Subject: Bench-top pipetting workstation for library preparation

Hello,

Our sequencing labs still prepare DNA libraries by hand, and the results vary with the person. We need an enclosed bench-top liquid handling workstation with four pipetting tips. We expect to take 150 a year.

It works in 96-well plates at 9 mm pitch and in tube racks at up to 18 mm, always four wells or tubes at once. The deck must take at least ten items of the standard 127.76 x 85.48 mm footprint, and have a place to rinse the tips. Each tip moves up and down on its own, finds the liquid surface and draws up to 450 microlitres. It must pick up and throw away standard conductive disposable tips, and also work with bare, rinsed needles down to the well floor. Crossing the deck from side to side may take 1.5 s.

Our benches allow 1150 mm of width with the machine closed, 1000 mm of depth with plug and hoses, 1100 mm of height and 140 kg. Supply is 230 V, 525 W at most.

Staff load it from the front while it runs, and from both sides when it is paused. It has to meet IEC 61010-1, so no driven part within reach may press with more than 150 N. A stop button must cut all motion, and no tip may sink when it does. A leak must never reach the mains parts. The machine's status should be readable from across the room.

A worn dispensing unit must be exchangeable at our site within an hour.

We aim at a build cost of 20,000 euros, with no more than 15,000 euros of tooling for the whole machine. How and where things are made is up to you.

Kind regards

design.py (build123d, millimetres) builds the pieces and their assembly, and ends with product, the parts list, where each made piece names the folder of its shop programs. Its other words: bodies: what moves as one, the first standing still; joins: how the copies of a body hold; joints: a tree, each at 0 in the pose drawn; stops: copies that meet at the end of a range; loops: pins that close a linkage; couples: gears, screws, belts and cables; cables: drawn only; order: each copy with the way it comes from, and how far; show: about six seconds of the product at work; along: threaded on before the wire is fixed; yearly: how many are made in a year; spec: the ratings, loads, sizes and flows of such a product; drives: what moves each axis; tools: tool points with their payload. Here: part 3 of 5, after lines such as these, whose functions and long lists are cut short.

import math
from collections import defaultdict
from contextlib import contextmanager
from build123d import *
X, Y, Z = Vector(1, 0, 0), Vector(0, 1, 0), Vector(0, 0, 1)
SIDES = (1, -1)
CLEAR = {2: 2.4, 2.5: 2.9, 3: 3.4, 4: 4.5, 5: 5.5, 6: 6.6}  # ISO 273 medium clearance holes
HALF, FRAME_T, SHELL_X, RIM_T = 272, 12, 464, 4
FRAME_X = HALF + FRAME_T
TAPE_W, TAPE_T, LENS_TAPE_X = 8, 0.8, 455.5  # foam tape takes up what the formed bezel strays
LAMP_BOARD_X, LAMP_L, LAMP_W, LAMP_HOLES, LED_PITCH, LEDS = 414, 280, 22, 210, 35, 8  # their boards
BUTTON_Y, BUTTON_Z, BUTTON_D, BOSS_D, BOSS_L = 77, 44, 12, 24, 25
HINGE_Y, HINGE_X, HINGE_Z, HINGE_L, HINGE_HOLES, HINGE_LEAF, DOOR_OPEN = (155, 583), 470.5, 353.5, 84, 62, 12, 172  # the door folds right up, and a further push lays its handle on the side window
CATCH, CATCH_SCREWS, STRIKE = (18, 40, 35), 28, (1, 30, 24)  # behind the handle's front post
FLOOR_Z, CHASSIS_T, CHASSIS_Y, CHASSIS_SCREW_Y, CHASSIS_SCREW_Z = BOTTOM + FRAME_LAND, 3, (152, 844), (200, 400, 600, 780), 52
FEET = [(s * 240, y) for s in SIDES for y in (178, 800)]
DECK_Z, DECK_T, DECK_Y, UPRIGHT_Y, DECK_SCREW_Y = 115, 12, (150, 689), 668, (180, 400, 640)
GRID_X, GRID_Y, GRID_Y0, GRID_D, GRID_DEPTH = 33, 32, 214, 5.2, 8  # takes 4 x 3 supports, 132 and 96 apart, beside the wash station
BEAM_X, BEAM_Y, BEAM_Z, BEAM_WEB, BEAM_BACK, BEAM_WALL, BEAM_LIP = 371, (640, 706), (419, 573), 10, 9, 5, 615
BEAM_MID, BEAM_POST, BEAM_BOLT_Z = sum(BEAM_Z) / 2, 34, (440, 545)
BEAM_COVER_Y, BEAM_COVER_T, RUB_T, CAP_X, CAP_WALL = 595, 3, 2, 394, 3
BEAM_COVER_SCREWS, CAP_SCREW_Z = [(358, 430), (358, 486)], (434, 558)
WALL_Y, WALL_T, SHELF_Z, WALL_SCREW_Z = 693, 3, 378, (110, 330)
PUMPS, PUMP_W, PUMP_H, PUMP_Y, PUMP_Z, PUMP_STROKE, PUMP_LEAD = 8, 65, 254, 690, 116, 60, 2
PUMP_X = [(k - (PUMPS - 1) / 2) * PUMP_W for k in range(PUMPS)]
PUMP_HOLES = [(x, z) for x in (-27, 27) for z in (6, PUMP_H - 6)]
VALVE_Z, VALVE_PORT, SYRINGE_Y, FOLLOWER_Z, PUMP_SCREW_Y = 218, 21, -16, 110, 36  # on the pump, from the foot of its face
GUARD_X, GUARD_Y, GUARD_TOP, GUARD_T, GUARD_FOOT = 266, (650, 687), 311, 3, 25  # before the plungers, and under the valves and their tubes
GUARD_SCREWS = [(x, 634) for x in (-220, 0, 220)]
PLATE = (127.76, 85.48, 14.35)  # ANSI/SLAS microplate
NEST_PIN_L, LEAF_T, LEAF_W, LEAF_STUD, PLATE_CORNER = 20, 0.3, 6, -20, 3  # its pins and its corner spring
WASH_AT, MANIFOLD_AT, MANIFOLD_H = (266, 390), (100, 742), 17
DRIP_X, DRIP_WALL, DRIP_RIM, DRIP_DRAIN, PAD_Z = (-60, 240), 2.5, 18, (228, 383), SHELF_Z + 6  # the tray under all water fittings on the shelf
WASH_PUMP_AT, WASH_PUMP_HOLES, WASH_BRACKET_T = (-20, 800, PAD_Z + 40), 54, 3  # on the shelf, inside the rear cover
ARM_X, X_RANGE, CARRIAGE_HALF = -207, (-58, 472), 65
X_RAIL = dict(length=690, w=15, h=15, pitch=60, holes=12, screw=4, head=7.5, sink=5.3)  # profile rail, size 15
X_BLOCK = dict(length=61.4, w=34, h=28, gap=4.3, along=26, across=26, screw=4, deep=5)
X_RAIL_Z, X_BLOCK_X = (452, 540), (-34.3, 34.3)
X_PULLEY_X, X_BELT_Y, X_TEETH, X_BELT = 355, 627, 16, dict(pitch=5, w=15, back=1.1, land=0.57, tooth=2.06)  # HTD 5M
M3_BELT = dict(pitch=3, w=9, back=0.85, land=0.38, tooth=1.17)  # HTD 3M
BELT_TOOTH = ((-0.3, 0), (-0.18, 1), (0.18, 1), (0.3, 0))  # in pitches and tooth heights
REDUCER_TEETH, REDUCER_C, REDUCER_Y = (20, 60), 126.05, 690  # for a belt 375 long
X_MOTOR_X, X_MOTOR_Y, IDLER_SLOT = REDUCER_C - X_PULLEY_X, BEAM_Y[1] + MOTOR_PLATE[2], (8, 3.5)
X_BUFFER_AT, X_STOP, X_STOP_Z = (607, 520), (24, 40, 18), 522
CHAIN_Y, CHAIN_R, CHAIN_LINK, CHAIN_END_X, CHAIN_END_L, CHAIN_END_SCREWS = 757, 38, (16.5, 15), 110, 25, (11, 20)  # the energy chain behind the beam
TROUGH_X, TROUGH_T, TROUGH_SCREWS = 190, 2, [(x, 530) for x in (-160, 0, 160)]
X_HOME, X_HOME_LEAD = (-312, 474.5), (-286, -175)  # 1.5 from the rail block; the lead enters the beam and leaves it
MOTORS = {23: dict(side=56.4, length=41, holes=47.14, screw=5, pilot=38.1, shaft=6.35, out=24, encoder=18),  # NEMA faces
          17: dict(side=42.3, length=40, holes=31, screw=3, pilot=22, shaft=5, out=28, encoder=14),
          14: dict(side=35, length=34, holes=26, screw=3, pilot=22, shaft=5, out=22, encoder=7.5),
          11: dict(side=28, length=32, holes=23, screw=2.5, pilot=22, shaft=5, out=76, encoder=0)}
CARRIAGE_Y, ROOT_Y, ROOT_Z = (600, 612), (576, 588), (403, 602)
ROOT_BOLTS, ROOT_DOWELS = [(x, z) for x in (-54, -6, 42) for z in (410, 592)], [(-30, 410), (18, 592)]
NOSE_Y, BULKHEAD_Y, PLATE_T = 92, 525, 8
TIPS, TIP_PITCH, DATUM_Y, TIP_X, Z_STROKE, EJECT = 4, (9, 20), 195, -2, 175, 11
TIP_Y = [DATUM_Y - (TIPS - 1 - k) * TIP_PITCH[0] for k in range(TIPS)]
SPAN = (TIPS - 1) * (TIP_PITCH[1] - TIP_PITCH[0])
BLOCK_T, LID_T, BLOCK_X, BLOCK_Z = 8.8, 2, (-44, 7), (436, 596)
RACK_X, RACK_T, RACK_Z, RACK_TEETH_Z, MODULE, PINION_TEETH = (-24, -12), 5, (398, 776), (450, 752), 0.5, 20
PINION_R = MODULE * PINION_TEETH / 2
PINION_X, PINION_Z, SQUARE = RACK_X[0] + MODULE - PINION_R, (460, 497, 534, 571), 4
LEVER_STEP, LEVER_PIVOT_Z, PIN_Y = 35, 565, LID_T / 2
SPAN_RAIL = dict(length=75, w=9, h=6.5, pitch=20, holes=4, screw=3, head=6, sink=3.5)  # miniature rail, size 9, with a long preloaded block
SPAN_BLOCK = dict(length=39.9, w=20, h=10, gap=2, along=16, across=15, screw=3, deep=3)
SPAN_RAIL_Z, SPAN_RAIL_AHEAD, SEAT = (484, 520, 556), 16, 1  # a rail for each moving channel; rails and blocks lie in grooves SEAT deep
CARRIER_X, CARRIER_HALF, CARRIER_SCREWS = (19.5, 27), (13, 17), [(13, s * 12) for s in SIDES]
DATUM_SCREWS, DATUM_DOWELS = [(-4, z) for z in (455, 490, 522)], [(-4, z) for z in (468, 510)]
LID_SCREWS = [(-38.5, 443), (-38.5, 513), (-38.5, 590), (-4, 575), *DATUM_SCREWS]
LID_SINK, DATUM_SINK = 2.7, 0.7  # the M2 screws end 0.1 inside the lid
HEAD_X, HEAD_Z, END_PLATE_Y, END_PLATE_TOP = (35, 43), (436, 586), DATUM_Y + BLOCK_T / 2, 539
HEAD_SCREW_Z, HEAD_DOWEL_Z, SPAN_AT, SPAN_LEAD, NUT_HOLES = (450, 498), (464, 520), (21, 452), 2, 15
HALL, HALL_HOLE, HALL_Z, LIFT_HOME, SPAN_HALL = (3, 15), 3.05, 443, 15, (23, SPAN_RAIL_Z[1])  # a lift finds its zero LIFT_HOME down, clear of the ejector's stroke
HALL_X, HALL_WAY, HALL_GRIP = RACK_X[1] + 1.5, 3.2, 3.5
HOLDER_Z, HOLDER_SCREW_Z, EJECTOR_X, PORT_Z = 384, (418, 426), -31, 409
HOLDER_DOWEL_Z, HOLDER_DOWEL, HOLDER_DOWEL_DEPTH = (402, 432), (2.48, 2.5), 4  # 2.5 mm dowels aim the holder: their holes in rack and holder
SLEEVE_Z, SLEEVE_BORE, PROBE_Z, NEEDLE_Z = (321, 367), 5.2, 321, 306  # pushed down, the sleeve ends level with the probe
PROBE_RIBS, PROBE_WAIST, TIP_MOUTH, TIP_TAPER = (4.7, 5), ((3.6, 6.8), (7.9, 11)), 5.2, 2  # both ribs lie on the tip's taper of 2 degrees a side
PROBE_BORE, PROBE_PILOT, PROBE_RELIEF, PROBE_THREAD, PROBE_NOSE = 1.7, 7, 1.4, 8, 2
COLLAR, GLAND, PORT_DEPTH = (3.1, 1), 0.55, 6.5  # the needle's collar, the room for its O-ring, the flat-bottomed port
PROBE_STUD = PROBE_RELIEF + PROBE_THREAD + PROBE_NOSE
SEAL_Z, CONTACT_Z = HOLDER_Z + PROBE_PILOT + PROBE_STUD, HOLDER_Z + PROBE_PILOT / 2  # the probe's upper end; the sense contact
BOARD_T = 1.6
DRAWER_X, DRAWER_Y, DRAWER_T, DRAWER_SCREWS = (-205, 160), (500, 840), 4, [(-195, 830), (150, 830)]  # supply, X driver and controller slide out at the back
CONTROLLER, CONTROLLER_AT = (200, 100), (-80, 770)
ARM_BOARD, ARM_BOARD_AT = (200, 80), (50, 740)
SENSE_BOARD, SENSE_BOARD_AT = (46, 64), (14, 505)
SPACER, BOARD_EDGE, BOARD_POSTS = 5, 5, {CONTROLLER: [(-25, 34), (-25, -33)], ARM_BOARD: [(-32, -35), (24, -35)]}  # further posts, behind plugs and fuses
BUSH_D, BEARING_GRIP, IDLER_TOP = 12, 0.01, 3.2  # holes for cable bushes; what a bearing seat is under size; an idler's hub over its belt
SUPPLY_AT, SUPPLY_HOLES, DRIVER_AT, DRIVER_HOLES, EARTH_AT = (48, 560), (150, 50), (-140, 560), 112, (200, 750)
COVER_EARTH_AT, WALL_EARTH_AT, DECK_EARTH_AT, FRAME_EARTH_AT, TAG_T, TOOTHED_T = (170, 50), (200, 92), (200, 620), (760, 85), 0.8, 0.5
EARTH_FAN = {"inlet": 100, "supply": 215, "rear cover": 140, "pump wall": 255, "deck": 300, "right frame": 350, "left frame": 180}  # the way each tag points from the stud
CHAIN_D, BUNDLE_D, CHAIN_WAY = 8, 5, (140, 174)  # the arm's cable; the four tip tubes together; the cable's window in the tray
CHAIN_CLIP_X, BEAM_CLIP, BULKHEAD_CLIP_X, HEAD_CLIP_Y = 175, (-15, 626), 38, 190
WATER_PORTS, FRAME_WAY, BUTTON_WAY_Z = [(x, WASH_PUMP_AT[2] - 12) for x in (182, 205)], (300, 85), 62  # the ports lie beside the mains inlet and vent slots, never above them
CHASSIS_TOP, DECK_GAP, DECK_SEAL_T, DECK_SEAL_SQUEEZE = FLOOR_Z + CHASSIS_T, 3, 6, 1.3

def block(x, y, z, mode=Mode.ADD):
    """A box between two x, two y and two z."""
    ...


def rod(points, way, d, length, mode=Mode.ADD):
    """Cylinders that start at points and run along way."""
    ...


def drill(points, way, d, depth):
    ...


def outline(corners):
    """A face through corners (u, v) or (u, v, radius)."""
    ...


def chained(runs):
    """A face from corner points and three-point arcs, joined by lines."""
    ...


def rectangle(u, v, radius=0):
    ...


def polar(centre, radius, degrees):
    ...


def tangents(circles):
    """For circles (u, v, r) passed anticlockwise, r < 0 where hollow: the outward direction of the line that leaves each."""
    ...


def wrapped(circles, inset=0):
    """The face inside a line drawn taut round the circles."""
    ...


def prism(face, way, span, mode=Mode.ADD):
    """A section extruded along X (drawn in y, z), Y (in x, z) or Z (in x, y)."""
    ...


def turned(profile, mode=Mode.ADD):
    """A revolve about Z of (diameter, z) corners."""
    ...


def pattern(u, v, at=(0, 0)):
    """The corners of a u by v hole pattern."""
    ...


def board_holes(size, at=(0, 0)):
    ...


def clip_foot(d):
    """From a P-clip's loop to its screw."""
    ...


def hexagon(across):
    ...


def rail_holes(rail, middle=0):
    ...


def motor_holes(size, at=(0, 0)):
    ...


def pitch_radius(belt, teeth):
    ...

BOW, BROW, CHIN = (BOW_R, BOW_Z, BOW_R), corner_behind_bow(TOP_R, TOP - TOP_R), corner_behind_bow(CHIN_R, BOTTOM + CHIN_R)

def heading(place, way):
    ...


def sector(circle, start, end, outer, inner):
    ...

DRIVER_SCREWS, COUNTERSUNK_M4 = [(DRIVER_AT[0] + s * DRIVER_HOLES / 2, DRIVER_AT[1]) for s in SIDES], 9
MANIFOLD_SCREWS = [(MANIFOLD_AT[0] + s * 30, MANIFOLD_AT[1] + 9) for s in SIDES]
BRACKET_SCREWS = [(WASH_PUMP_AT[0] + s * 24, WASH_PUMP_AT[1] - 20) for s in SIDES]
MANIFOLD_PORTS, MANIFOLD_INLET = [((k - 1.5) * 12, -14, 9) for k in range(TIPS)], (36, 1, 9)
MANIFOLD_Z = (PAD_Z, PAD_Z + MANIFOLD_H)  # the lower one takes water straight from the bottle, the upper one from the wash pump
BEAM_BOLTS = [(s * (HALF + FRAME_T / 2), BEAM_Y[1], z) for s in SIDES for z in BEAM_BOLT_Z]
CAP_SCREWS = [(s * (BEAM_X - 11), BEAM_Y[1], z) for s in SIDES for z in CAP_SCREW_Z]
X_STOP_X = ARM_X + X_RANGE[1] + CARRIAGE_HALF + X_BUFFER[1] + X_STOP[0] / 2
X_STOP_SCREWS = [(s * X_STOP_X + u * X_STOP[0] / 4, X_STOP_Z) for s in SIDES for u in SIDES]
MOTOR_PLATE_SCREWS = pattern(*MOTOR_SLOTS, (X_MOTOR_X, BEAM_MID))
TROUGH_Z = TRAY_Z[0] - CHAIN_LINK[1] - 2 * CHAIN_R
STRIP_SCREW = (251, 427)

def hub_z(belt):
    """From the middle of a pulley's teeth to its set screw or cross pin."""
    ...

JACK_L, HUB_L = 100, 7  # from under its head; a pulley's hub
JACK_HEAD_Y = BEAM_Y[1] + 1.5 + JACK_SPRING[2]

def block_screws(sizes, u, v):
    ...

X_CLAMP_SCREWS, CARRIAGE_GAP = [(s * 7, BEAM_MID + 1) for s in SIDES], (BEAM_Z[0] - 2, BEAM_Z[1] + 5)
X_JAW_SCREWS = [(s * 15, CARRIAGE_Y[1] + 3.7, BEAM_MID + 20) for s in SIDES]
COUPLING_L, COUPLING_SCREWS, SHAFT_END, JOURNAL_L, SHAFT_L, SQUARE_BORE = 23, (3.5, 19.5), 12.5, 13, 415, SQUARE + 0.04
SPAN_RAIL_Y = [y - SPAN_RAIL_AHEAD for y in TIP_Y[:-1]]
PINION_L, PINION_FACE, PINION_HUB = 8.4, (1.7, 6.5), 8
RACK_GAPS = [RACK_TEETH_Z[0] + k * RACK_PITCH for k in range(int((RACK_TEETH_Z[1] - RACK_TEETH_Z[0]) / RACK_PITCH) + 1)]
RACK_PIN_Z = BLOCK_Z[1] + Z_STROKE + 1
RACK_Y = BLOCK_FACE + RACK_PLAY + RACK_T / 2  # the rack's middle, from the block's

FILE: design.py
def make_tip_holder():
    """Insulates the probe for level sensing. The liquid runs from a flat-bottomed port into the needle through 1 mm bores, with no pocket for air."""
    with BuildPart() as holder:
        left, right, back, w = EJECTOR_X - 4, 6, RACK_X[1], BLOCK_T / 2 - 0.1
        prism(outline([(left, HOLDER_Z), (right, HOLDER_Z), (right, BLOCK_Z[0]), (back, BLOCK_Z[0]), (back, HOLDER_Z + 12, 2), (left, HOLDER_Z + 12)]), Y, (-w, w))
        drill([(EJECTOR_X, 0, HOLDER_Z)], Z, 3.2, 12)
        drill([(right, RACK_Y, z) for z in HOLDER_SCREW_Z], -X, CLEAR[2.5], right - back)
        drill([(back, RACK_Y, z) for z in HOLDER_DOWEL_Z], X, HOLDER_DOWEL[1], HOLDER_DOWEL_DEPTH + 1)
        socket_ = [(TIP_X, 0, HOLDER_Z)]
        drill(socket_, Z, 5.1, PROBE_PILOT)  # takes the bending off the probe's thread; the probe's shoulder seats on its flat floor
        drill(socket_, Z, 4, SEAL_Z - HOLDER_Z - 0.9)
        drill(socket_, Z, 3.3, SEAL_Z + COLLAR[1] + GLAND - HOLDER_Z)  # the O-ring passes the thread freely, and is squeezed 21% against this floor
        drill(socket_, Z, 1, PORT_Z - HOLDER_Z)
        drill([(right, 0, CONTACT_Z)], -X, 3, right - TIP_X)
        port = [(right, 0, PORT_Z)]
        drill(port, -X, 5, 4.6)
        drill(port, -X, 4.2, PORT_DEPTH)
        drill(port, -X, 1, right - TIP_X + 0.2)
    return holder.part


def make_probe():
    """The cone that takes a disposable tip on two ring ribs. Its upper end holds the needle's collar against the seal.
    Epoxy, drawn in from the nose, fills the ring gap round the needle: it shuts the tip's air cushion, and leaves no crevice."""
    with BuildPart() as probe:
        (low, high), ((a, b), (c, d)), top = PROBE_RIBS, PROBE_WAIST, HOLDER_Z + PROBE_PILOT - PROBE_Z
        run, nose, end = top + PROBE_RELIEF, top + PROBE_STUD - PROBE_NOSE, top + PROBE_STUD
        cone = [(3.2, 0), (4, 1.5), (4, a - 1.1), (low, a - 0.6), (low, a), (4, a), (4, b), (low, b), (high, b + 0.5), (high, c), (4, c), (4, d), (high, d)]
        turned([(PROBE_BORE, 0), *cone, (high, top), (3.2, top), (3.2, run), (4, run), (4, nose - 0.5), (3, nose), (3, end), (PROBE_BORE, end)])
    return probe.part


def make_ejector_sleeve():
    """Hard anodised and sealed with PTFE, so that it slides on the probe although the striker pushes off its axis."""
    with BuildPart() as sleeve:
        length = SLEEVE_Z[1] - SLEEVE_Z[0]
        turned([(SLEEVE_BORE, 0), (7, 0), (8, 3), (8, length), (6.63, length), (6.63, length + 5.6), (6.3, length + 6), (SLEEVE_BORE, length + 6)])
    return sleeve.part


def make_ejector_bar():
    with BuildPart() as bar:
        w = BLOCK_T / 2 - 0.1
        prism(rectangle((EJECTOR_X - 4, TIP_X + 14), (-w, w), 3), Z, (SLEEVE_Z[1], HOLDER_Z - EJECT))
        drill([(TIP_X, 0, SLEEVE_Z[1])], Z, 6.6, 6)
        drill([(EJECTOR_X, 0, SLEEVE_Z[1])], Z, 3, 6)
    return bar.part


# ---------------------------------------------------------------- boards
def circuit_board(size, holes):
    with BuildPart() as board:
        prism(rectangle((-size[0] / 2, size[0] / 2), (-size[1] / 2, size[1] / 2)), Z, (0, BOARD_T))
        drill([(x, y, 0) for x, y in holes], Z, 3.2, BOARD_T)
    return board.part


def make_controller():
    return circuit_board(CONTROLLER, board_holes(CONTROLLER))


def make_arm_board():
    return circuit_board(ARM_BOARD, board_holes(ARM_BOARD))


def make_sense_board():
    return circuit_board(SENSE_BOARD, board_holes(SENSE_BOARD))


def make_light_board():
    return circuit_board((LAMP_W, LAMP_L), [(0, s * LAMP_HOLES / 2) for s in SIDES])


# ---------------------------------------------------------------- standard parts
def make_cap_screw(d, length):
    with BuildPart() as screw:
        head = {2: 3.8, 2.5: 4.5, 3: 5.5, 4: 7, 5: 8.5, 6: 10}[d]
        turned([(0, -length), (0.76 * d, -length), (d, 0.12 * d - length), (d, 0), (head, 0), (head, 0.9 * d), (0.9 * head, d), (0, d)])
        socket(0.45 * head, d, 0.55 * d)
    return screw.part


def socket(across, top, depth):
    prism(hexagon(across), Z, (top - depth, top), Mode.SUBTRACT)


def make_button_screw(d, length):
    with BuildPart() as screw:
        head, high = 1.9 * d, 0.55 * d
        turned([(0, -length), (0.76 * d, -length), (d, 0.12 * d - length), (d, 0), (head, 0), (head, 0.15 * high), (0.9 * head, 0.4 * high), (0.68 * head, 0.76 * high), (0.42 * head, high), (0, high)])
        socket(0.62 * d, high, 0.6 * high)
    return screw.part


def make_countersunk_screw(length):
    with BuildPart() as screw:
        turned([(0, -length), (3.2, -length), (4, 0.4 - length), (4, -2.48), (8.96, 0), (0, 0)])
        socket(2.5, 0, 1.6)
    return screw.part


def make_tapping_screw(length):
    with BuildPart() as screw:
        turned([(0, -length), (0.6, -length), (2.9, 2.3 - length), (2.9, 0), (5.5, 0), (5.5, 1.4), (3.6, 2.4), (0, 2.4)])
        for x, y in ((1.4, 0.3), (0.3, 1.4)):
            block((-x, x), (-y, y), (1.1, 2.4), Mode.SUBTRACT)
    return screw.part


def make_set_screw(d, length):
    with BuildPart() as screw:
        turned([(0, -length), (0.76 * d, -length), (d, 0.12 * d - length), (d, 0), (0, 0)])
        socket(d / 2, 0, d / 2)
    return screw.part


def make_nut(d, across, high, collar=0):
    """collar: the height of a lock nut's nylon insert."""
    with BuildPart() as nut:
        prism(hexagon(across), Z, (0, high))
        if collar:
            turned([(0, high), (0.94 * across, high), (0.8 * across, high + collar), (0, high + collar)])
        drill([(0, 0, 0)], Z, d, high + collar)
    return nut.part


def make_o_ring(bore, cord):
    with BuildPart() as ring:
        Torus((bore + cord) / 2, cord / 2)
    return ring.part


def make_p_clip(d):
    """On z = 0, its loop along x and its screw toward +y."""
    with BuildPart() as clip:
        middle = (-4, 0, d / 2 + 1.1)
        rod([middle], X, d + 2.2, 8)
        block((-4, 4), (0, clip_foot(d) + 4), (0, 2))
        drill([middle], X, d + 0.2, 8)
        drill([(0, clip_foot(d), 0)], Z, CLEAR[3], 2)
    return clip.part


def make_chain_end():
    """An energy chain's end bracket, on z = 0; the links leave it toward -x."""
    with BuildPart() as end:
        w, h = CHAIN_LINK
        block((0, CHAIN_END_L), (-w / 2, w / 2), (0, h))
        block((0, CHAIN_END_L), (-5, 5), (1.5, h - 2.5), Mode.SUBTRACT)
        block((6, CHAIN_END_L), (-5, 5), (1.5, h), Mode.SUBTRACT)
        drill([(x, 0, 0) for x in CHAIN_END_SCREWS], Z, CLEAR[3], 1.5)
    return end.part


def make_needle():
    with BuildPart() as needle:
        seat, (d, t) = SEAL_Z - NEEDLE_Z, COLLAR
        turned([(0.8, 0), (1.59, 0), (1.59, seat), (d, seat), (d, seat + t), (1.59, seat + t), (1.59, seat + t + GLAND - 0.05), (0.8, seat + t + GLAND - 0.05)])
    return needle.part


def make_stud(d, length):
    with BuildPart() as stud:
        turned([(0, 0), (d, 0), (d, length - 0.12 * d), (0.76 * d, length), (0, length)])
    return stud.part


def make_locating_pin():
    with BuildPart() as pin:
        turned([(3, 0), (5, 0), (5, NEST_PIN_L - 0.5), (4, NEST_PIN_L), (3, NEST_PIN_L)])
    return pin.part

def make_sense_tag():
    with BuildPart() as tag:
        rod([(0, 0, 0)], Z, 5.5, 0.3)
        block((0, 12), (-1.5, 1.5), (0, 0.3))
        drill([(0, 0, 0)], Z, 3.2, 0.3)
        drill([(10.5, 0, 0)], Z, 1.4, 0.3)
    return tag.part


def make_ring(bore, d, low, high):
    """An insert, spacer, tube or plain bearing ring."""
    with BuildPart() as ring:
        turned([(bore, low), (d, low), (d, high), (bore, high)])
    return ring.part


def make_dowel(d, length):
    with BuildPart() as pin:
        turned([(0, 0), (d - 0.6, 0), (d, 0.3), (d, length - 0.3), (d - 0.6, length), (0, length)])
    return pin.part


def make_flanged_ring(inner=False):
    """A ring of an F6900 bearing."""
    with BuildPart() as ring:
        if inner:
            turned([(10, 0), (13.8, 0), (13.8, 2), (18, 2), (18, 4), (13.8, 4), (13.8, 6), (10, 6)])
        else:
            turned([(14.2, 0), (25, 0), (25, 1.5), (22, 1.5), (22, 6), (14.2, 6), (14.2, 4.02), (18.04, 4.02), (18.04, 1.98), (14.2, 1.98)])
    return ring.part


def make_rail(rail):
    with BuildPart() as bar:
        w, h = rail["w"] / 2, rail["h"]
        half = [(w, 0), (w, 0.45 * h), (w - 1, 0.55 * h), (w - 1, 0.7 * h), (w, 0.8 * h), (w, h)]
        prism(outline(half + [(-y, z) for y, z in half[::-1]]), X, (-rail["length"] / 2, rail["length"] / 2))
        holes = [(x, 0, h) for x in rail_holes(rail)]
        drill(holes, -Z, rail["screw"] + 0.5, h)
        drill(holes, -Z, rail["head"], rail["sink"])
    return bar.part


def make_rail_block(sizes, rail):
    with BuildPart() as car:
        w, h = rail["w"] / 2 + 0.04, rail["h"]
        block((-sizes["length"] / 2, sizes["length"] / 2), (-sizes["w"] / 2, sizes["w"] / 2), (sizes["gap"], sizes["h"]))
        half = [(w, 0), (w, 0.46 * h), (w - 0.95, 0.56 * h), (w - 0.95, 0.69 * h), (w, 0.79 * h), (w, h + 0.04)]
        prism(outline(half + [(-y, z) for y, z in half[::-1]]), X, (-50, 50), Mode.SUBTRACT)
        drill([(x, y, sizes["h"]) for x, y in pattern(sizes["along"], sizes["across"])], -Z, sizes["screw"], sizes["deep"])
    return car.part


def make_motor(size):
    """A stepper's case: its flange on z = 0, its leads toward -x."""
    m = MOTORS[size]
    with BuildPart() as case:
        a = m["side"] / 2
        block((-a, a), (-a, a), (-m["length"], 0))
        chamfer(case.edges().filter_by(Axis.Z), 2.5)
        rod([(0, 0, 0)], Z, m["pilot"], 1.6)
        if m["encoder"]:
            rod([(0, 0, -m["length"])], -Z, min(36, m["side"] - 5), m["encoder"])
        block((-a - 4, -a), (-6, 6), (2 - m["length"], 9 - m["length"]))  # keyed socket
        drill([(0, 0, 1.6)], -Z, m["shaft"] + 0.1, m["length"] - 3)
        drill([(0, 0, -6)], -Z, 0.6 * m["side"] + 0.5, m["length"] - 12)
        holes = motor_holes(size)
        if size == 23:
            drill([(x, y, 0) for x, y in holes], -Z, 5.2, 5)
            for x, y in holes:
                block((x - math.copysign(5, x), x * 2), (y - math.copysign(5, y), y * 2), (-m["length"], -5), Mode.SUBTRACT)
        else:
            drill([(x, y, 0) for x, y in holes], -Z, m["screw"], 4.5)
    return case.part


def make_rotor(size):
    m = MOTORS[size]
    with BuildPart() as rotor:
        rod([(0, 0, 5 - m["length"])], Z, m["shaft"], m["length"] - 5 + m["out"])
        rod([(0, 0, -6.2)], -Z, 0.6 * m["side"], m["length"] - 12.4)
        if size != 11:
            block((-5, 5), (m["shaft"] / 2 - 0.5, 5), (4, m["out"]), Mode.SUBTRACT)
    return rotor.part


def make_span_nut():
    with BuildPart() as nut:
        prism(rectangle((-5.5, 5.5), (-11, 11), 5), Z, (0, 4.5))
        rod([(0, 0, 0)], Z, 8, 13)
        drill([(0, 0, 0)], Z, 5.05, 13)
        drill([(0, s * NUT_HOLES / 2, 0) for s in SIDES], Z, 2.5, 4.5)
    return nut.part


def make_coupling():
    with BuildPart() as sleeve:
        turned([(5.02, 0), (16, 0), (16, COUPLING_L), (5.02, COUPLING_L), (5.02, 16), (5.6, 16), (5.6, 7), (5.02, 7)])
        for k in range(4):
            block((-9 * (-1) ** k, 5 * (-1) ** k), (-9, 9), (8.3 + 2 * k, 8.7 + 2 * k), Mode.SUBTRACT)
        drill([(0, 8, z) for z in COUPLING_SCREWS], -Y, 3, 8)
    return sleeve.part


def make_pulley(belt, teeth, bore, hub, holes=(Y,), flanges=2):
    """The middle of the teeth is z = 0; the hub, if there is one, lies below, with holes for its set screws or cross pin."""
    with BuildPart() as pulley:
        r, w, step = pitch_radius(belt, teeth) - belt["land"], belt["w"] / 2 + 1, 360 / teeth
        prism(outline([tuple(polar((0, 0), r - belt["tooth"] * v, step * (k + u)))[:2] for k in range(teeth) for u, v in ((-0.32, 0), (-0.22, 1), (0.22, 1), (0.32, 0))]), Z, (-w, w))
        rod([(0, 0, -w - 1), (0, 0, w)][:flanges], Z, 2 * r + 5, 1)
        if hub:
            rod([(0, 0, -w - 1)], -Z, hub, HUB_L)
            for way in holes:
                drill([(0, 0, hub_z(belt))], way, 3, hub / 2)
        if belt is X_BELT and hub:
            rod([(0, 0, w + 1)], Z, 13, 2)  # bears on the bearing's inner ring
        drill([(0, 0, -30)], Z, bore, 60)
    return pulley.part


def make_belt(belt, teeth, centres):
    """Round a pulley at the origin and one on +x; the teeth that lie in the pulleys are left out"""
    with BuildPart() as loop:
        p, circles = belt["pitch"], [(x, 0, pitch_radius(belt, n)) for x, n in zip((0, centres), teeth)]
        runs = []
        angles = tangents(circles)
        for k, circle in enumerate(circles):
            sweep = (angles[k] - angles[k - 1]) % 360
            runs.append(tuple(polar(circle, circle[2] - belt["land"], angles[k - 1] + sweep * f) for f in (0, 0.5, 1)))
            a, b = (polar(c, c[2] - belt["land"], angles[k]) for c in circles)
            way, inward = (b - a).normalized(), -polar((0, 0), 1, angles[k])
            first, last = (math.sqrt(2 * c[2] * belt["tooth"]) + p for c in circles)
            spots = [a + way * p * (n + u) + inward * belt["tooth"] * v for n in range(math.ceil(first / p), int(((b - a).length - last) / p) + 1)
                     for u, v in BELT_TOOTH]
            runs += [(s,) for s in spots[::1 - 2 * k]]
        prism(Face(wrapped(circles, -belt["back"]).outer_wire(), [chained(runs).outer_wire()]), Z, (-belt["w"] / 2, belt["w"] / 2))
    return loop.part


def make_idler_hub(belt, bore, d, low):
    with BuildPart() as hub:
        w = belt["w"] / 2 + IDLER_TOP - 1
        turned([(bore, low), (d + 3, low), (d + 3, -w), (d, -w), (d, w), (d + 3, w), (d + 3, w + 1), (bore, w + 1)])
    return hub.part


def make_cable_bush(length):
    with BuildPart() as bush:
        turned([(10, -length), (11.4, -length), (BUSH_D + 0.05, 0.6 - length), (BUSH_D + 0.05, 0), (14, 0), (14, 0.8), (11, 0.8), (10, 0.3)])
    return bush.part


def make_tape(start, end, inset):
    """A strip of foam tape as it lies on the front's arc."""
    with BuildPart() as tape:
        prism(sector(BOW, start, end, inset, inset + TAPE_T), X, (0, TAPE_W))
    return tape.part


def make_buffer(d, height, stud):
    with BuildPart() as buffer:
        turned([(0, -stud), (4, -stud), (4, 0), (d, 0), (d, height), (0, height)])
    return buffer.part


def make_home_switch():
    with BuildPart() as switch:
        block((-14, 12), (-4, 4), (0, 7))
        drill([(0, 0, 0)], Z, CLEAR[3], 7)
    return switch.part


def make_foot():
    with BuildPart() as foot:
        turned([(0, 0), (30, 0), (30, 9), (16, 15), (10, 15), (10, 50), (0, 50)])
    return foot.part


def make_hinge_leaf(fixed):
    """Its pin lies along y; the fixed leaf stands above, the door's leaf hangs below; both lie on -x."""
    with BuildPart() as leaf:
        s, face, r = 1 if fixed else -1, SHELL_X - HINGE_X, 6.4
        prism(rectangle((-HINGE_L / 2, HINGE_L / 2), sorted((s * 3, s * (HINGE_LEAF + 6.5))), 6), X, (face, face + 5))
        if fixed:
            for u in SIDES:
                rod([(0, u * 11.2, 0)], u * Y, 2 * r, 12)
                block((face, 0), (u * 11.2, u * 23.2), (0, 8))
            drill([(0, -11.2, 0)], Y, 2 * r + 0.6, 22.4)
            rod([(0, -12, 0)], Y, 5, 24)
        else:
            rod([(0, -11, 0)], Y, 2 * r, 22)
            block((face, 0), (-11, 11), (-8, 0))
            for u in SIDES:
                drill([(0, u * 11, 0)], u * Y, 2 * r + 0.6, 12.6)
            drill([(0, -12, 0)], Y, 5.05, 24)
        drill([(face, u * HINGE_HOLES / 2, s * HINGE_LEAF) for u in SIDES], X, CLEAR[4], 5)
    return leaf.part


def make_door_catch():
    with BuildPart() as catch:
        u, v, high = CATCH
        block((-u / 2, u / 2), (-v / 2, v / 2), (0, high))
        drill([(0, s * CATCH_SCREWS / 2, 0) for s in SIDES], Z, 4, 9)
    return catch.part


def make_door_strike():
    """It lies under the head of a handle screw, whose axis is x."""
    with BuildPart() as strike:
        t, width, high = STRIKE
        prism(rectangle((-width / 2, width / 2), (7 - high, 7), 2), X, (0, t))
        drill([(0, 0, 0)], X, CLEAR[4], t)
    return strike.part


def make_panel_union(sizes):
    """Its collar bears on the panel's outside at z = 0; its lock nut passes over the inner cap nut."""
    with BuildPart() as union:
        d, inside, cap = sizes["thread"], sizes["inside"], sizes["cap"]
        rod([(0, 0, -inside)], Z, d, inside)
        rod([(0, 0, -inside - cap)], Z, d - 0.4, inside + 2 * cap + 4)
        prism(hexagon(sizes["across"]), Z, (0, 4))
        drill([(0, 0, -inside - cap)], Z, sizes["bore"], inside + 2 * cap + 4)
    return union.part


def make_union_nut(sizes):
    return make_nut(sizes["thread"], sizes["across"], sizes["nut"])


def make_stop_switch():
    with BuildPart() as switch:
        turned([(0, -14), (9, -14), (9, -10), (BUTTON_D, -10), (BUTTON_D, 0), (18, 0), (17, 2), (0, 2)])
    return switch.part


def make_stop_cap():
    with BuildPart() as cap:
        turned([(0, 2), (14, 2), (14, 6), (11, 7.5), (0, 8)])
    return cap.part


def make_fitting(d, stud, barb, length, bore):
    with BuildPart() as fitting:
        turned([(bore, -stud), (d, -stud), (d, 0), (barb, 0), (barb, length - 2), ((barb + bore) / 2, length), (bore, length)])
        prism(hexagon(d + 2), Z, (0, 4))
        drill([(0, 0, 0)], Z, bore, 4)
    return fitting.part


def make_port_fitting():
    """Its nose fills the port, and seals on the port's floor."""
    with BuildPart() as fitting:
        turned([(0.8, -PORT_DEPTH), (4.15, -PORT_DEPTH), (4.15, -3.8), (5, -3.8), (5, 0.3), (1.4, 0.3), (1.4, 10), (1.1, 12), (0.8, 12)])
        prism(hexagon(7), Z, (0.3, 4))
        drill([(0, 0, 0)], Z, 0.8, 4)
    return fitting.part


def make_supply():
    with BuildPart() as supply:
        block((-107.5, 107.5), (-57.5, 57.5), (0, 30))
        block((-107.5, -92), (-50, 50), (14, 30), Mode.SUBTRACT)  # terminals
        drill([(x, y, 0) for x, y in pattern(*SUPPLY_HOLES)], Z, 4, 5)
        drill([(55, 10, 30)], -Z, 56, 2)
    return supply.part


def make_x_driver():
    with BuildPart() as driver:
        block((-59, 59), (-38, 38), (0, 3))
        block((-50, 50), (-38, 38), (0, 34))
        drill([(s * DRIVER_HOLES / 2, 0, 0) for s in SIDES], Z, CLEAR[4], 3)
    return driver.part


def make_inlet():
    with BuildPart() as inlet:
        prism(outline([(-26, -16, 3), (0, -27, 6), (26, -16, 3), (26, 16, 3), (0, 27, 6), (-26, 16, 3)]), Z, (0, 3))
        prism(rectangle((-23.5, 23.5), (-13.7, 13.7), 1.5), Z, (-22, 0))
        prism(outline([(-21, -8), (-21, 8), (-9, 12), (-4, 12), (-4, -12), (-9, -12)]), Z, (-14, 3), Mode.SUBTRACT)
        block((10, 21), (-9, 9), (3, 6))
        drill([(0, s * 20, 0) for s in SIDES], Z, CLEAR[3], 3)
    return inlet.part


def make_panel_socket():
    with BuildPart() as socket_:
        turned([(0, -20), (22, -20), (22, 0), (26, 0), (26, 2), (0, 2)])
        block((-4.3, 4.3), (-4, 4), (-8, 2), Mode.SUBTRACT)
    return socket_.part


def make_fan():
    with BuildPart() as fan:
        prism(rectangle((-30, 30), (-30, 30), 4), Z, (0, 15))
        drill([(0, 0, 0)], Z, 57, 15)
        rod([(0, 0, 0)], Z, 26, 15)
        for x, y in ((29, 1.5), (1.5, 29)):
            block((-x, x), (-y, y), (0, 3))
        drill([(x, y, 0) for x, y in pattern(50, 50)], Z, CLEAR[3], 15)
    return fan.part


def make_ring_terminal():
    with BuildPart() as tag:
        turned([(4.3, 0), (8, 0), (8, TAG_T), (4.3, TAG_T)])
        block((-16, -3), (-2, 2), (0, TAG_T))
        block((-16, -8), (-2, 2), (0, 4))
    return tag.part


def make_wash_pump():
    with BuildPart() as pump:
        prism(rectangle((-32, 32), (-22, 22), 8), Z, (0, 3))
        rod([(0, 0, 0)], Z, 42, 38.5)
        rod([(0, 0, 0)], -Z, 36, 45)
        rod([(s * 12, 0, 24) for s in SIDES], -Y, 5, 30)
        drill([(0, 0, 14)], Z, 32, 20)
        drill([(s * 12, 0, 24) for s in SIDES], -Y, 3, 30)
        drill([(0, 0, -30)], Z, 5.1, 45)
        drill([(s * WASH_PUMP_HOLES / 2, 0, 0) for s in SIDES], Z, CLEAR[3], 3)
    return pump.part


def make_wash_rotor():
    with BuildPart() as rotor:
        rod([(0, 0, -29.8)], Z, 5, 45)
        rod([(0, 0, 14.2)], Z, 28, 3)
        rod([(*tuple(polar((0, 0), 9.5, 120 * k))[:2], 15) for k in range(3)], Z, 9, 18)
    return rotor.part


# The syringe pump module: origin at the foot of its face
def make_pump_case():
    with BuildPart() as case:
        block((0.3 - PUMP_W / 2, PUMP_W / 2 - 0.3), (0, 3), (0, PUMP_H))
        block((26, 29), (3, 118), (14, PUMP_H - 14))
        block((-29, 29), (115, 118), (14, PUMP_H - 14))
        for z in (30, 132):
            block((-29, 29), (3, 60), (z, z + 4))
        block((-21, 21), (PUMP_SCREW_Y - 21, PUMP_SCREW_Y + 21), (136, 184))  # plunger motor
        rod([(0, PUMP_SCREW_Y, 184)], Z, 30, 10)  # its encoder
        block((-17.5, 17.5), (3, 48), (VALVE_Z - 17.5, VALVE_Z + 17.5))  # valve gear motor
        rod([(-18, 14, 34)], Z, 6, 98)
        drill([(0, PUMP_SCREW_Y, 31)], Z, 8.1, 130)
        drill([(0, 0, VALVE_Z)], Y, 5.1, 20)
        block((-2.1, 2.1), (0, 3), (FOLLOWER_Z - 5 - PUMP_STROKE, FOLLOWER_Z + 5), Mode.SUBTRACT)
        drill([(x, 0, z) for x, z in PUMP_HOLES], Y, CLEAR[3], 3)
    return case.part


def make_pump_screw():
    with BuildPart() as screw:
        rod([(0, PUMP_SCREW_Y, 31.1)], Z, 8, 129.8)
    return screw.part


def make_plunger():
    with BuildPart() as plunger:
        block((-24, 10), (6, 46), (FOLLOWER_Z - 8, FOLLOWER_Z + 8))
        drill([(0, PUMP_SCREW_Y, 0)], Z, 8.1, 200)
        drill([(-18, 14, 0)], Z, 6.06, 200)
        block((-2, 2), (-6, 6), (FOLLOWER_Z - 5, FOLLOWER_Z + 5))
        rod([(0, -4, FOLLOWER_Z)], -Y, 8, 32)
        rod([(0, -28, FOLLOWER_Z)], -Y, 10, 6)
        rod([(0, SYRINGE_Y, FOLLOWER_Z)], Z, 2.4, 86)
        rod([(0, SYRINGE_Y, FOLLOWER_Z + 84)], Z, 3.22, 5)  # PTFE seal
    return plunger.part


def make_barrel():
    with BuildPart() as barrel:
        rod([(0, SYRINGE_Y, FOLLOWER_Z + 6)], Z, 10, VALVE_Z - FOLLOWER_Z - 24)
        drill([(0, SYRINGE_Y, 0)], Z, 3.26, 300)  # 500 microlitres over 60 mm
    return barrel.part


def make_valve():
    with BuildPart() as valve:
        rod([(0, 0, VALVE_Z)], -Y, 31, 28)
        for way in (X, -X, Z, -Z):
            rod([(0, SYRINGE_Y, VALVE_Z)], way, 9, 18)
        for way in (X, -X, Z):
            rod([(0, SYRINGE_Y, VALVE_Z)], way, 7, VALVE_PORT)  # tube nuts
        for way in (X, -X, Z, -Z):
            drill([(0, SYRINGE_Y, VALVE_Z)], way, 1.5, VALVE_PORT)
        drill([(0, 0, VALVE_Z)], -Y, 12.04, 24)
    return valve.part


def make_valve_plug():
    with BuildPart() as plug:
        rod([(0, -0.1, VALVE_Z)], -Y, 12, 23.8)
        rod([(0, -1, VALVE_Z)], Y, 5, 20)
        for way in (-X, -Z):
            drill([Vector(0, SYRINGE_Y, VALVE_Z) - way * 0.6], way, 1.4, 8)
    return plug.part


def make_pump_board():
    with BuildPart() as board:
        block((-29, -27.4), (64, 115), (30, 230))
        block((-27.4, -19), (95, 110), (30, 42))
        block((-27.4, -24), (75, 100), (120, 150))
    return board.part


# Labware
WELLS = [(9 * (i - 5.5), 9 * (k - 3.5)) for i in range(12) for k in range(8)]


def footprint(inset=0):
    return rectangle((inset - PLATE[0] / 2, PLATE[0] / 2 - inset), (inset - PLATE[1] / 2, PLATE[1] / 2 - inset), PLATE_CORNER)


def skirt(height):
    """The footprint, with its lower edge broken."""
    extrude(footprint().moved(Pos(0, 0, 0.4)), 0.4, dir=-Z, taper=45)
    prism(footprint(), Z, (0.4, height))


def make_microplate():
    with BuildPart() as plate:
        skirt(2.5)
        prism(footprint(1.8), Z, (0, PLATE[2]))
        drill([(x, y, PLATE[2]) for x, y in WELLS], -Z, 6.8, 10.7)
    return plate.part


def make_trough():
    with BuildPart() as trough:
        skirt(2)
        prism(footprint(4), Z, (0, 37))
        prism(footprint(2), Z, (35.5, 37))
        prism(footprint(5.2), Z, (3, 37), Mode.SUBTRACT)
    return trough.part


def make_tip_box():
    with BuildPart() as box:
        skirt(56)
        prism(footprint(1.5), Z, (0, 54), Mode.SUBTRACT)
        prism(footprint(5), Z, (54, 56), Mode.SUBTRACT)
    return box.part


def make_waste_box():
    with BuildPart() as box:
        skirt(75)
        prism(footprint(1.5), Z, (1.5, 75), Mode.SUBTRACT)
    return box.part


def make_tip_set():
    with BuildPart() as tips:
        prism(footprint(3), Z, (56, 57))
        rod([(x, y, 57) for x, y in WELLS], Z, 7.2, 5)
        rod([(x, y, 56) for x, y in WELLS], -Z, 6, 6)
        with Locations(*[(x, y, 56) for x, y in WELLS]):
            Cone(TIP_MOUTH / 2 - 12 * math.tan(math.radians(TIP_TAPER)), TIP_MOUTH / 2, 12, mode=Mode.SUBTRACT)
    return tips.part


def make_bead_magnet():
    with BuildPart() as base:
        prism(footprint(-4), Z, (0, 35))
        prism(footprint(-0.3), Z, (25, 35), Mode.SUBTRACT)
        rod([(x, y, 0) for x, y in pattern(3 * GRID_X, GRID_Y)], -Z, 5, 5)
    return base.part


# ---------------------------------------------------------------- assembly: each copy's place and body, in the order of fitting
PLACES, BODIES, JOINS, STEPS = defaultdict(list), defaultdict(list, frame=[]), [], [[]]
HOME, ARM = Location(), Pos(ARM_X, 0, 0)


def copy(piece, place, body="frame"):
    PLACES[piece].append(place)
    BODIES[body].append(f"{piece}-{len(PLACES[piece])}")
    return BODIES[body][-1]


def put(names, way, travel):
    """One step: the copies come from way, or along the moves listed."""
    STEPS[-1].append({"put": names, "path": [list(m) for m in way]} if isinstance(way, list) else {"put": names, "from": list(way), "travel": travel})
    return names


def fit(piece, places, way, travel=0, body="frame", to=None, by=None):
    names = put([copy(piece, p, body) for p in (places if isinstance(places, list) else [places])], way, travel)
    JOINS.extend([name, to, by] for name in names if to)
    return names[0]


def facing(origin, z, y=None):
    return Plane(Vector(origin), z_dir=z, x_dir=None if y is None else y.cross(z)).location


LOCKED = "glue"
MELTED_IN = SNAPPED_IN = "press"  # heat-set inserts are melted in, cable bushes snap in


def screw(piece, heads, way, body="frame", on=HOME, to=None, by=LOCKED, path=None):
    """Screws or inserts that bear at heads and point along way."""
    fit(piece, [on * facing(p, -way) for p in heads], path or heading(on, -way), float(piece.rpartition("x")[2]) + 2, body, to, by)


def set_screw(place, reach, z, hub, body):
    """Its end lies reach from the axis; its tip bears on the shaft's flat."""
    fit("ISO4026 M3x4", place * facing((0, reach, z), Y), heading(place, Y), 12, body, hub, LOCKED)


def clip(piece, d, place, body="frame"):
    fit(piece, place, heading(place, Z), 12, body)
    screw("ISO7380 M3x6", [(0, clip_foot(d), 2)], -Z, body, place)


STUD_TAGS, EARTH_TAGS = {}, {}


def earth_screw(piece, place):
    fit("Toothed washer", place, heading(place, Z), 12)
    screw(piece, [(0, 0, TOOTHED_T)], -Z, on=place)


def earth_point(name, place, sheet=0):
    """A ring tag on a spot masked from the coat: bolted through a sheet, or screwed into a plate."""
    way, EARTH_TAGS[name], on_tag = heading(place, Z), place, place * Pos(0, 0, TAG_T)
    fit("Earth terminal", place, way, 12)
    if sheet:
        earth_screw("ISO7380 M4x10", place * facing((0, 0, -sheet), -Z))
        fit("ISO10511 M4", on_tag, way, 12)
    else:
        earth_screw("ISO7380 M4x8", on_tag)


def earth_stud(place):
    """The inlet's earth wire lies lowest, under a nut of its own."""
    earth_screw("ISO7380 M4x20", place * facing((0, 0, -CHASSIS_T), -Z))
    z = 0
    for name, angle in EARTH_FAN.items():
        STUD_TAGS[name] = place * Pos(0, 0, z) * Rot(0, 0, angle + 180)
        fit("Earth terminal", STUD_TAGS[name], Z, 20)
        z += TAG_T
        if name == "inlet":
            fit("ISO4032 M4", place * Pos(0, 0, z), Z, 20)
            z += 3.2
    fit("ISO10511 M4", place * Pos(0, 0, z), Z, 12)


def push_aside(piece, count, move):
    """For the last step the rail blocks are slid off the holes that they cover."""
    STEPS[-1][-1]["aside"] = {f"{piece}-{k + 1}": list(move) for k in range(count)}


def bearing(outer, inner, place, way, seat, body, turning):
    rings = put([copy(outer, place, body), copy(inner, place, turning)], way, 12)
    JOINS.append([rings[0], seat, "press"])


def pulley(piece, place, belt, bore, way, travel, body, second=False):
    """A pulley, the set screw that bears on its shaft's flat, and a second one square to it."""
    hub = fit(piece, place, way, travel, body)
    set_screw(place, bore / 2 - 0.5 + 4, hub_z(belt), hub, body)
    if second:
        set_screw(place * Rot(0, 0, -90), bore / 2 + 4, hub_z(belt), hub, body)


def cross_pin(place, belt, hub):
    pin = fit("Cross pin", place * facing((0, -10, hub_z(belt)), Y), heading(place, Y), 40, "jack shaft", "Jack shaft-1", "press")
    JOINS.append([pin, hub, "press"])


def dowels(ends, way, to, body):
    """3 mm dowels, pressed in along way until they reach ends."""
    fit("ISO2338 3x8", [ARM * facing(p, -way) for p in ends], -way, 12, body, to, "press")


def wind(piece, place, body):
    STEPS[-1].append({"put": [copy(piece, place, body)], "in_place": "wound"})


@contextmanager
def group(name, way, travel=0):
    STEPS.append([])
    yield
    steps = STEPS.pop()
    STEPS[-1].append({"group": name, "steps": steps})
    put(["@" + name], way, travel)


def bush(mouths, way, to, body="frame", on=HOME, long=False):
    """Cable bushes, pushed in along way."""
    fit("Long cable bush" if long else "Cable bush", [on * facing(p, -way) for p in mouths], -way, 14, body, to, SNAPPED_IN)


def union(piece, place, wall):
    fit(piece, place, heading(place, Z), 30)
    fit(f"{piece} nut", place * facing((0, 0, -wall), -Z), heading(place, -Z), 24)


def across(s, x, width):
    """A flat piece that lies from x outward on side s."""
    return Pos(x if s > 0 else -x - width, 0, 0)


def board_on_spacers(piece, place, size, body, path=None):
    way = path or heading(place, Z)
    fit("Spacer", [place * Pos(x, y, 0) for x, y in board_holes(size)], way, 10, body)
    fit(piece, place * Pos(0, 0, SPACER), way, 30, body)
    screw("ISO7380 M3x10", [(x, y, SPACER + BOARD_T) for x, y in board_holes(size)], -Z, body, place, path=path)


def fit_drawer():
    with group("drawer", Y, 360):
        top = CHASSIS_TOP + DRAWER_T
        fit("Drawer", Pos(0, 0, CHASSIS_TOP), Z, 10)
        fit("Power supply", Pos(*SUPPLY_AT, top), Z, 40)
        screw("ISO10642 M4x8", [(x, y, CHASSIS_TOP) for x, y in pattern(*SUPPLY_HOLES, SUPPLY_AT)], Z)
        fit("X driver", Pos(*DRIVER_AT, top), Z, 40)
        screw("ISO7380 M4x6", [(x, y, top + 3) for x, y in DRIVER_SCREWS], -Z)
        board_on_spacers("Controller", Pos(*CONTROLLER_AT, top), CONTROLLER, "frame")
    screw("ISO7380 M4x8", [(x, y, top) for x, y in DRAWER_SCREWS], -Z)


def fit_base():
    fit("Chassis", HOME, Z, 10)
    bush([(0, CHASSIS_Y[0], BUTTON_WAY_Z)], Y, "Chassis-1")
    fit("Weld nut", [Pos(x, y, CHASSIS_TOP) for x, y in FEET], Z, 10, to="Chassis-1", by="weld")
    for k, (x, y) in enumerate(FEET):  # levelled and locked from below
        with group(f"foot {k + 1}", -Z, 30):
            fit("Foot", Pos(x, y, 0), -Z, 10)
            fit("ISO4035 M10", Pos(x, y, FLOOR_Z - 5), Z, 30)
    earth_stud(Pos(*EARTH_AT, CHASSIS_TOP))
    for s, hand in zip(SIDES, ("right", "left")):
        side = fit("Side frame", across(s, HALF, FRAME_T), s * X, 30)
        bush([(s * FRAME_X, *FRAME_WAY)], -s * X, side, long=True)
        screw("ISO7380 M5x12", [(s * (HALF - CHASSIS_T), y, CHASSIS_SCREW_Z) for y in CHASSIS_SCREW_Y], s * X)
        earth_point(f"{hand} frame", facing((s * HALF, *FRAME_EARTH_AT), -s * X, -s * Z))
    fit("Pump wall", HOME, Y, 170)
    for s in SIDES:
        screw("ISO7380 M4x12", [(s * (HALF - WALL_T), WALL_Y + 16, z) for z in WALL_SCREW_Z], s * X)
    earth_point("pump wall", facing((WALL_EARTH_AT[0], WALL_Y + WALL_T, WALL_EARTH_AT[1]), Y, -Z), WALL_T)
    fit("Deck seal", Pos(0, 0, DECK_Z), -Y, 40, to="Pump wall-1", by="glue")
    with group("deck", Z, 480):
        fit("Deck", Pos(0, 0, DECK_Z), Z, 10)
        earth_point("deck", facing((*DECK_EARTH_AT, DECK_Z - DECK_T), -Z, -X))
    screw("ISO4762 M4x16", [(s * (HALF + FRAME_T / 2), y, DECK_Z - 4.5) for s in SIDES for y in DECK_SCREW_Y], -Z)


def fit_fluidics():
    for k, x in enumerate(PUMP_X):
        place, n = Pos(x, PUMP_Y, PUMP_Z), k - (PUMPS - TIPS) + 1  # the right four serve the tips; the others are spare
        moving = {"Pump screw": f"pump rotor {n}", "Plunger": f"plunger {n}", "Valve plug": f"valve {n}"} if n > 0 else {}
        put([copy(piece, place, moving.get(piece, "frame")) for piece in ("Pump case", "Pump board", "Pump screw", "Plunger", "Syringe barrel", "Valve", "Valve plug")], -Y, 160)
    screw("ISO7380 M3x6", [(x + u, PUMP_Y, PUMP_Z + v) for x in PUMP_X for u, v in PUMP_HOLES], Y)
    fit("Plunger guard", HOME, -Y, 160)
    screw("ISO7380 M4x10", [(x, y, DECK_Z + GUARD_T) for x, y in GUARD_SCREWS], -Z)
    fit("Drip tray", HOME, Z, 200)
    for k, z in enumerate(MANIFOLD_Z):
        place = Pos(*MANIFOLD_AT, z)
        with group(f"manifold {k + 1}", Z, 200):
            fit("Manifold", place, Z, 10)
            fit("Tube fitting", [place * facing(p, -Y, X) for p in MANIFOLD_PORTS], -Y, 10)
            fit("Hose fitting", place * facing(MANIFOLD_INLET, X, Z), X, 10)
    screw("ISO4762 M3x45", [(x, y, MANIFOLD_Z[1] + MANIFOLD_H) for x, y in MANIFOLD_SCREWS], -Z)
    with group("wash pump", Z, 200):
        bracket, place = fit("Wash bracket", HOME, Z, 10), facing(WASH_PUMP_AT, Y, -X)
        put([copy("Wash pump", place), copy("Wash rotor", place, "wash rotor")], Y, 50)
        screw("ISO7380 M3x6", [(s * WASH_PUMP_HOLES / 2, 0, 3) for s in SIDES], -Z, on=place, to=bracket)
    screw("ISO7380 M3x12", [(x, y, PAD_Z + WASH_BRACKET_T) for x, y in BRACKET_SCREWS], -Z)


def chain_end(place, screws, body):
    fit("Chain end", place, heading(place, Z), 20, body)
    screw(screws, [(x, 0, 1.5) for x in CHAIN_END_SCREWS], -Z, body, place)

def fit_x_axis():
    front, back = BEAM_Y
    fit("Beam", HOME, Z, 160)
    clip("Tube clip", BUNDLE_D, facing((*BEAM_CLIP, BEAM_Z[0]), -Z, Y))
    screw("ISO4762 M6x45", [(x, y + BEAM_POST, z) for x, y, z in BEAM_BOLTS], -Y)
    for z in X_RAIL_Z:
        put([copy("X rail", facing((0, front, z), -Y, Z)), *[copy("X block", ARM * facing((x, front, z), -Y, Z), "arm") for x in X_BLOCK_X]], -Y, 50)
    for holes in (rail_holes(X_RAIL)[4:], rail_holes(X_RAIL)[:4]):
        screw("ISO4762 M4x16", [(x, front - X_RAIL["h"] + X_RAIL["sink"], z) for x in holes for z in X_RAIL_Z], Y, path=[Y * -40, Z * 160])
    push_aside("X block", 4, X * 300)
    bush([(X_HOME_LEAD[0], front, X_HOME[1])], Y, "Beam-1", long=True)
    bush([(X_HOME_LEAD[1], back, X_HOME[1])], -Y, "Beam-1", long=True)
    fit("X stop", [Pos(s * X_STOP_X, front, X_STOP_Z) for s in SIDES], -Y, 40)
    screw("ISO4762 M4x45", [(x, front - X_STOP[1] + 4.5, z) for x, z in X_STOP_SCREWS], Y)
    fit("Home switch", facing((X_HOME[0], front, X_HOME[1]), -Y, Z), -Y, 40)
    screw("ISO7380 M3x12", [(X_HOME[0], front - 7, X_HOME[1])], Y)
    for y, way in ((front, -Y), (back, Y)):
        bearing("Flanged bearing outer", "Flanged bearing inner", facing((-X_PULLEY_X, y + way.Y * 1.5, BEAM_MID), -way), way, "Beam-1", "frame", "jack shaft")
    large, small = (facing((-X_PULLEY_X, y, BEAM_MID), Y, -X) for y in (REDUCER_Y, X_BELT_Y))
    with group("reducer", -X, 170):
        hub = fit("Reducer pulley", large, -X, 10, "jack shaft")
        wind("Reducer belt", facing((X_MOTOR_X, REDUCER_Y, BEAM_MID), Y, Z), "frame")
    with group("jack shaft", Y, 110):
        place = facing((-X_PULLEY_X, JACK_HEAD_Y, BEAM_MID), -Y, -X)
        fit("Jack shaft", place, Y, 10, "jack shaft")
        fit("Wave spring", place, -Y, 110, "jack shaft")
    cross_pin(large, M3_BELT, hub)
    with group("X motor", Y, 30):  # its pulley has one flange, and slides into the belt
        place = facing((X_MOTOR_X, X_MOTOR_Y, BEAM_MID), -Y, -Z)
        fit("X motor plate", Pos(X_MOTOR_X, back, BEAM_MID), -Y, 10)
        put([copy("X motor", place), copy("X rotor", place, "x rotor")], Y, 30)
        screw("ISO4762 M5x10", [(x, y, -5) for x, y in motor_holes(23)], Z, on=place)
        pulley("X motor pulley", place * Pos(0, 0, X_MOTOR_Y - REDUCER_Y), M3_BELT, MOTORS[23]["shaft"], -Y, 30, "x rotor", second=True)
    fit("ISO7089 M5", [facing((x, X_MOTOR_Y, z), Y) for x, z in MOTOR_PLATE_SCREWS], Y, 10)
    screw("ISO4762 M5x16", [(x, X_MOTOR_Y + 1, z) for x, z in MOTOR_PLATE_SCREWS], -Y)
    fit("Chain trough", HOME, Y, 30)
    screw("ISO7380 M4x8", [(x, back + TROUGH_T, z) for x, z in TROUGH_SCREWS], -Y)
    chain_end(Pos(CHAIN_END_X, CHAIN_Y, TROUGH_Z), "ISO7380 M3x4", "frame")
    clip("Cable clip", CHAIN_D, Pos(CHAIN_CLIP_X, CHAIN_Y, TROUGH_Z) * Rot(0, 0, 180))
    with group("X belt", -Y, 40):
        place, hub = facing((X_PULLEY_X, X_BELT_Y, BEAM_MID), -Y), fit("X pulley", small, -Y, 10, "jack shaft")
        put([copy("X idler hub", place), copy("X idler", place, "x idler")], -Y, 40)
        wind("X belt", facing((-X_PULLEY_X, X_BELT_Y, BEAM_MID), -Y, Z), "frame")
        with group("X belt clamp", Y, 30):
            clamp = fit("X belt clamp", ARM, Y, 10, "arm")
            screw("INSERT M4x8", [(x, CARRIAGE_Y[1], z) for x, z in X_CLAMP_SCREWS], Y, "arm", ARM, clamp, MELTED_IN)
        screw("TAPPING 2.9x16", X_JAW_SCREWS, -Z, "arm", ARM)
    cross_pin(small, X_BELT, hub)
    screw("ISO4762 M6x45", [(0, 0, X_BELT["w"] / 2 + IDLER_TOP)], -Z, on=place)
    for piece, y in (("ISO7089 M6", 0), ("ISO7040 M6", 1.6)):
        fit(piece, facing((X_PULLEY_X, front + BEAM_WEB + y, BEAM_MID), Y), [Y * 14, X * 60])
    with group("X carriage", -Y, 50):
        carriage = fit("X carriage", ARM, -Y, 10, "arm")
        for s in SIDES:
            fit("X buffer", ARM * facing((s * CARRIAGE_HALF, *X_BUFFER_AT), s * X), s * X, 20, "arm")
        fit("ISO2338 4x20", [ARM * facing((x, ROOT_Y[1] - 10, z), Y) for x, z in ROOT_DOWELS], -Y, 14, "arm", carriage, "press")
    screw("ISO4762 M4x12", [(x, CARRIAGE_Y[0] + 4.5, z) for x, z in block_screws(X_BLOCK, X_BLOCK_X, X_RAIL_Z)], Y, "arm", ARM)
    screw("ISO4762 M4x16", [(x, CARRIAGE_Y[0] + 4.5, z) for x, z in X_CLAMP_SCREWS], Y, "arm", ARM)
    for s, piece in zip(SIDES, ("Right cap", "Left cap")):
        fit(piece, HOME, s * X, 30)
    screw("TAPPING 2.9x16", CAP_SCREWS, -Y)
    cover = fit("Beam cover", Pos(0, BEAM_COVER_Y, 0), -Y, 30)
    screw("TAPPING 2.9x9.5", [(s * x, BEAM_COVER_Y, z) for s in SIDES for x, z in BEAM_COVER_SCREWS], Y)
    screw("ISO7380 M3x4", [(STRIP_SCREW[0], BEAM_COVER_Y, STRIP_SCREW[1])], Y)
    fit("Rub strip", Pos(0, BEAM_COVER_Y, 0), -Y, 30, to=cover, by="glue")


def shaft_place(k, y):
    """On lift k's shaft, z toward the front, turned so that its pinion meshes."""
    gap = min(RACK_GAPS, key=lambda z: abs(z - PINION_Z[k]))
    return ARM * Pos(PINION_X, y, PINION_Z[k]) * Rot(90, 0, 0) * Rot(0, 0, math.degrees((gap - PINION_Z[k]) / PINION_R))


CHANNELS, FROM_BEHIND = ["channel 1", "channel 2", "channel 3", "head"], [Y * 90, X * -140]
COUPLING_Y, SENSE_SEAT = BULKHEAD_Y - 2, facing((SENSE_BOARD_AT[0], END_PLATE_Y + PLATE_T, SENSE_BOARD_AT[1]), Y, Z)


def fit_channel(k, way, travel):
    body, lift, ejector, place = CHANNELS[k], f"lift {k + 1}", f"ejector {k + 1}", ARM * Pos(0, TIP_Y[k], 0)
    with group(f"channel {k + 1}", way, travel):
        own = fit("Channel block", place, -Y, 10, body)
        fit("Hall switch", place * facing((HALL_X, PIN_Y, HALL_Z), X), X, 20, body, own, "press")
        fit("Pinion", shaft_place(k, TIP_Y[k] + RACK_Y + sum(PINION_FACE) / 2), -Y, 15, f"pinion {k + 1}")
        with group(f"rack {k + 1}", -Y, 40):
            rack = fit("Rack", place * Pos(0, RACK_Y, 0), -Y, 10, lift)
            fit("Stop pin", place * facing((RACK_X[0] - 2, RACK_Y, RACK_PIN_Z), X), X, 20, lift, rack, "press")
            fit("MAGNET 3x2", place * facing((RACK_X[1] - 2, RACK_Y, HALL_Z + LIFT_HOME), X), X, 6, lift, rack, "glue")
            fit("ISO2338 2.5x10", [place * facing((RACK_X[1] + HOLDER_DOWEL_DEPTH, RACK_Y, z), -X) for z in HOLDER_DOWEL_Z], X, 12, lift, rack, "press")
            fit("Tip holder", place, X, 30, lift)
            fit("ISO7089 M2.5", [place * facing((6, RACK_Y, z), X) for z in HOLDER_SCREW_Z], X, 6, lift)
            screw("ISO4762 M2.5x25", [(6.5, RACK_Y, z) for z in HOLDER_SCREW_Z], -X, lift, place, rack)
            fit("Port fitting", place * facing((6, 0, PORT_Z), X, Y), X, 10, lift)
            with group(f"probe {k + 1}", -Z, 24):
                probe = fit("Probe", place * Pos(TIP_X, 0, PROBE_Z), -Z, 10, lift)
                fit("Liquid tube", place * Pos(TIP_X, 0, NEEDLE_Z), Z, 110, lift, probe, "glue")
                fit("ORING 1.5x0.7", place * Pos(TIP_X, 0, SEAL_Z + COLLAR[1] + GLAND / 2), Z, 4, lift)
            with group(f"contact {k + 1}", X, 12):  # its tip bears on the probe: it locks it, and joins it to the sense lead
                screw("ISO4762 M3x10", [(TIP_X + 12.5, 0, CONTACT_Z)], -X, lift, place)
                fit("ISO4032 M3", place * facing((6.3, 0, CONTACT_Z), X, -Y), -X, 10, lift)
                fit("Sense tag", place * facing((6, 0, CONTACT_Z), X, -Y), -X, 10, lift)
            with group(f"ejector {k + 1}", -Z, 80):
                bar = fit("Ejector bar", place, Z, 10, ejector)
                fit("Ejector sleeve", place * Pos(TIP_X, 0, SLEEVE_Z[0]), -Z, 10, ejector, bar, "press")
            screw("ISO4762 M3x30", [(EJECTOR_X, 0, HOLDER_Z + 12)], -Z, ejector, place, bar)
        fit("Channel lid" if k else "Lead lid", place, -Y, 30, body)
        screw("ISO4762 M2x6", [(x, BLOCK_T / 2 - LID_SINK, z) for x, z in LID_SCREWS if k < TIPS - 1 or (x, z) not in DATUM_SCREWS], -Y, body, place)


def fit_span_rails():
    seat = HEAD_X[0] + SEAT
    for k, z in enumerate(SPAN_RAIL_Z):
        put([copy("Span rail", ARM * facing((seat, SPAN_RAIL_Y[k], z), -X, Z), "head"), copy("Span block", ARM * facing((seat, TIP_Y[k], z), -X, Z), CHANNELS[k])], -X, 120)
    for half in (slice(2), slice(2, 4)):
        heads = [(seat - SPAN_RAIL["h"] + SPAN_RAIL["sink"], y, z) for middle, z in zip(SPAN_RAIL_Y, SPAN_RAIL_Z) for y in rail_holes(SPAN_RAIL, middle)[half]]
        screw("ISO4762 M3x8", heads, X, "head", ARM)
    push_aside("Span block", TIPS - 1, -Y * SPAN)
    for k, z in enumerate(SPAN_RAIL_Z):
        body, place = CHANNELS[k], ARM * Pos(0, TIP_Y[k], z)
        with group(f"carrier {k + 1}", -X, 120):
            carrier = fit("Channel carrier", place, -X, 10, body)
            dowels([(BLOCK_X[1] + 4, TIP_Y[k] + PIN_Y, z)], X, carrier, body)
            if z == SPAN_HALL[1]:
                fit("MAGNET 3x2", place * facing((SPAN_HALL[0], CARRIER_HALF[0] - 2, 0), Y), Y, 6, body, carrier, "glue")
        screw("ISO4762 M3x6", [(CARRIER_X[0] + 3, u, v) for u, v in block_screws(SPAN_BLOCK, [0], [0])], X, body, place)
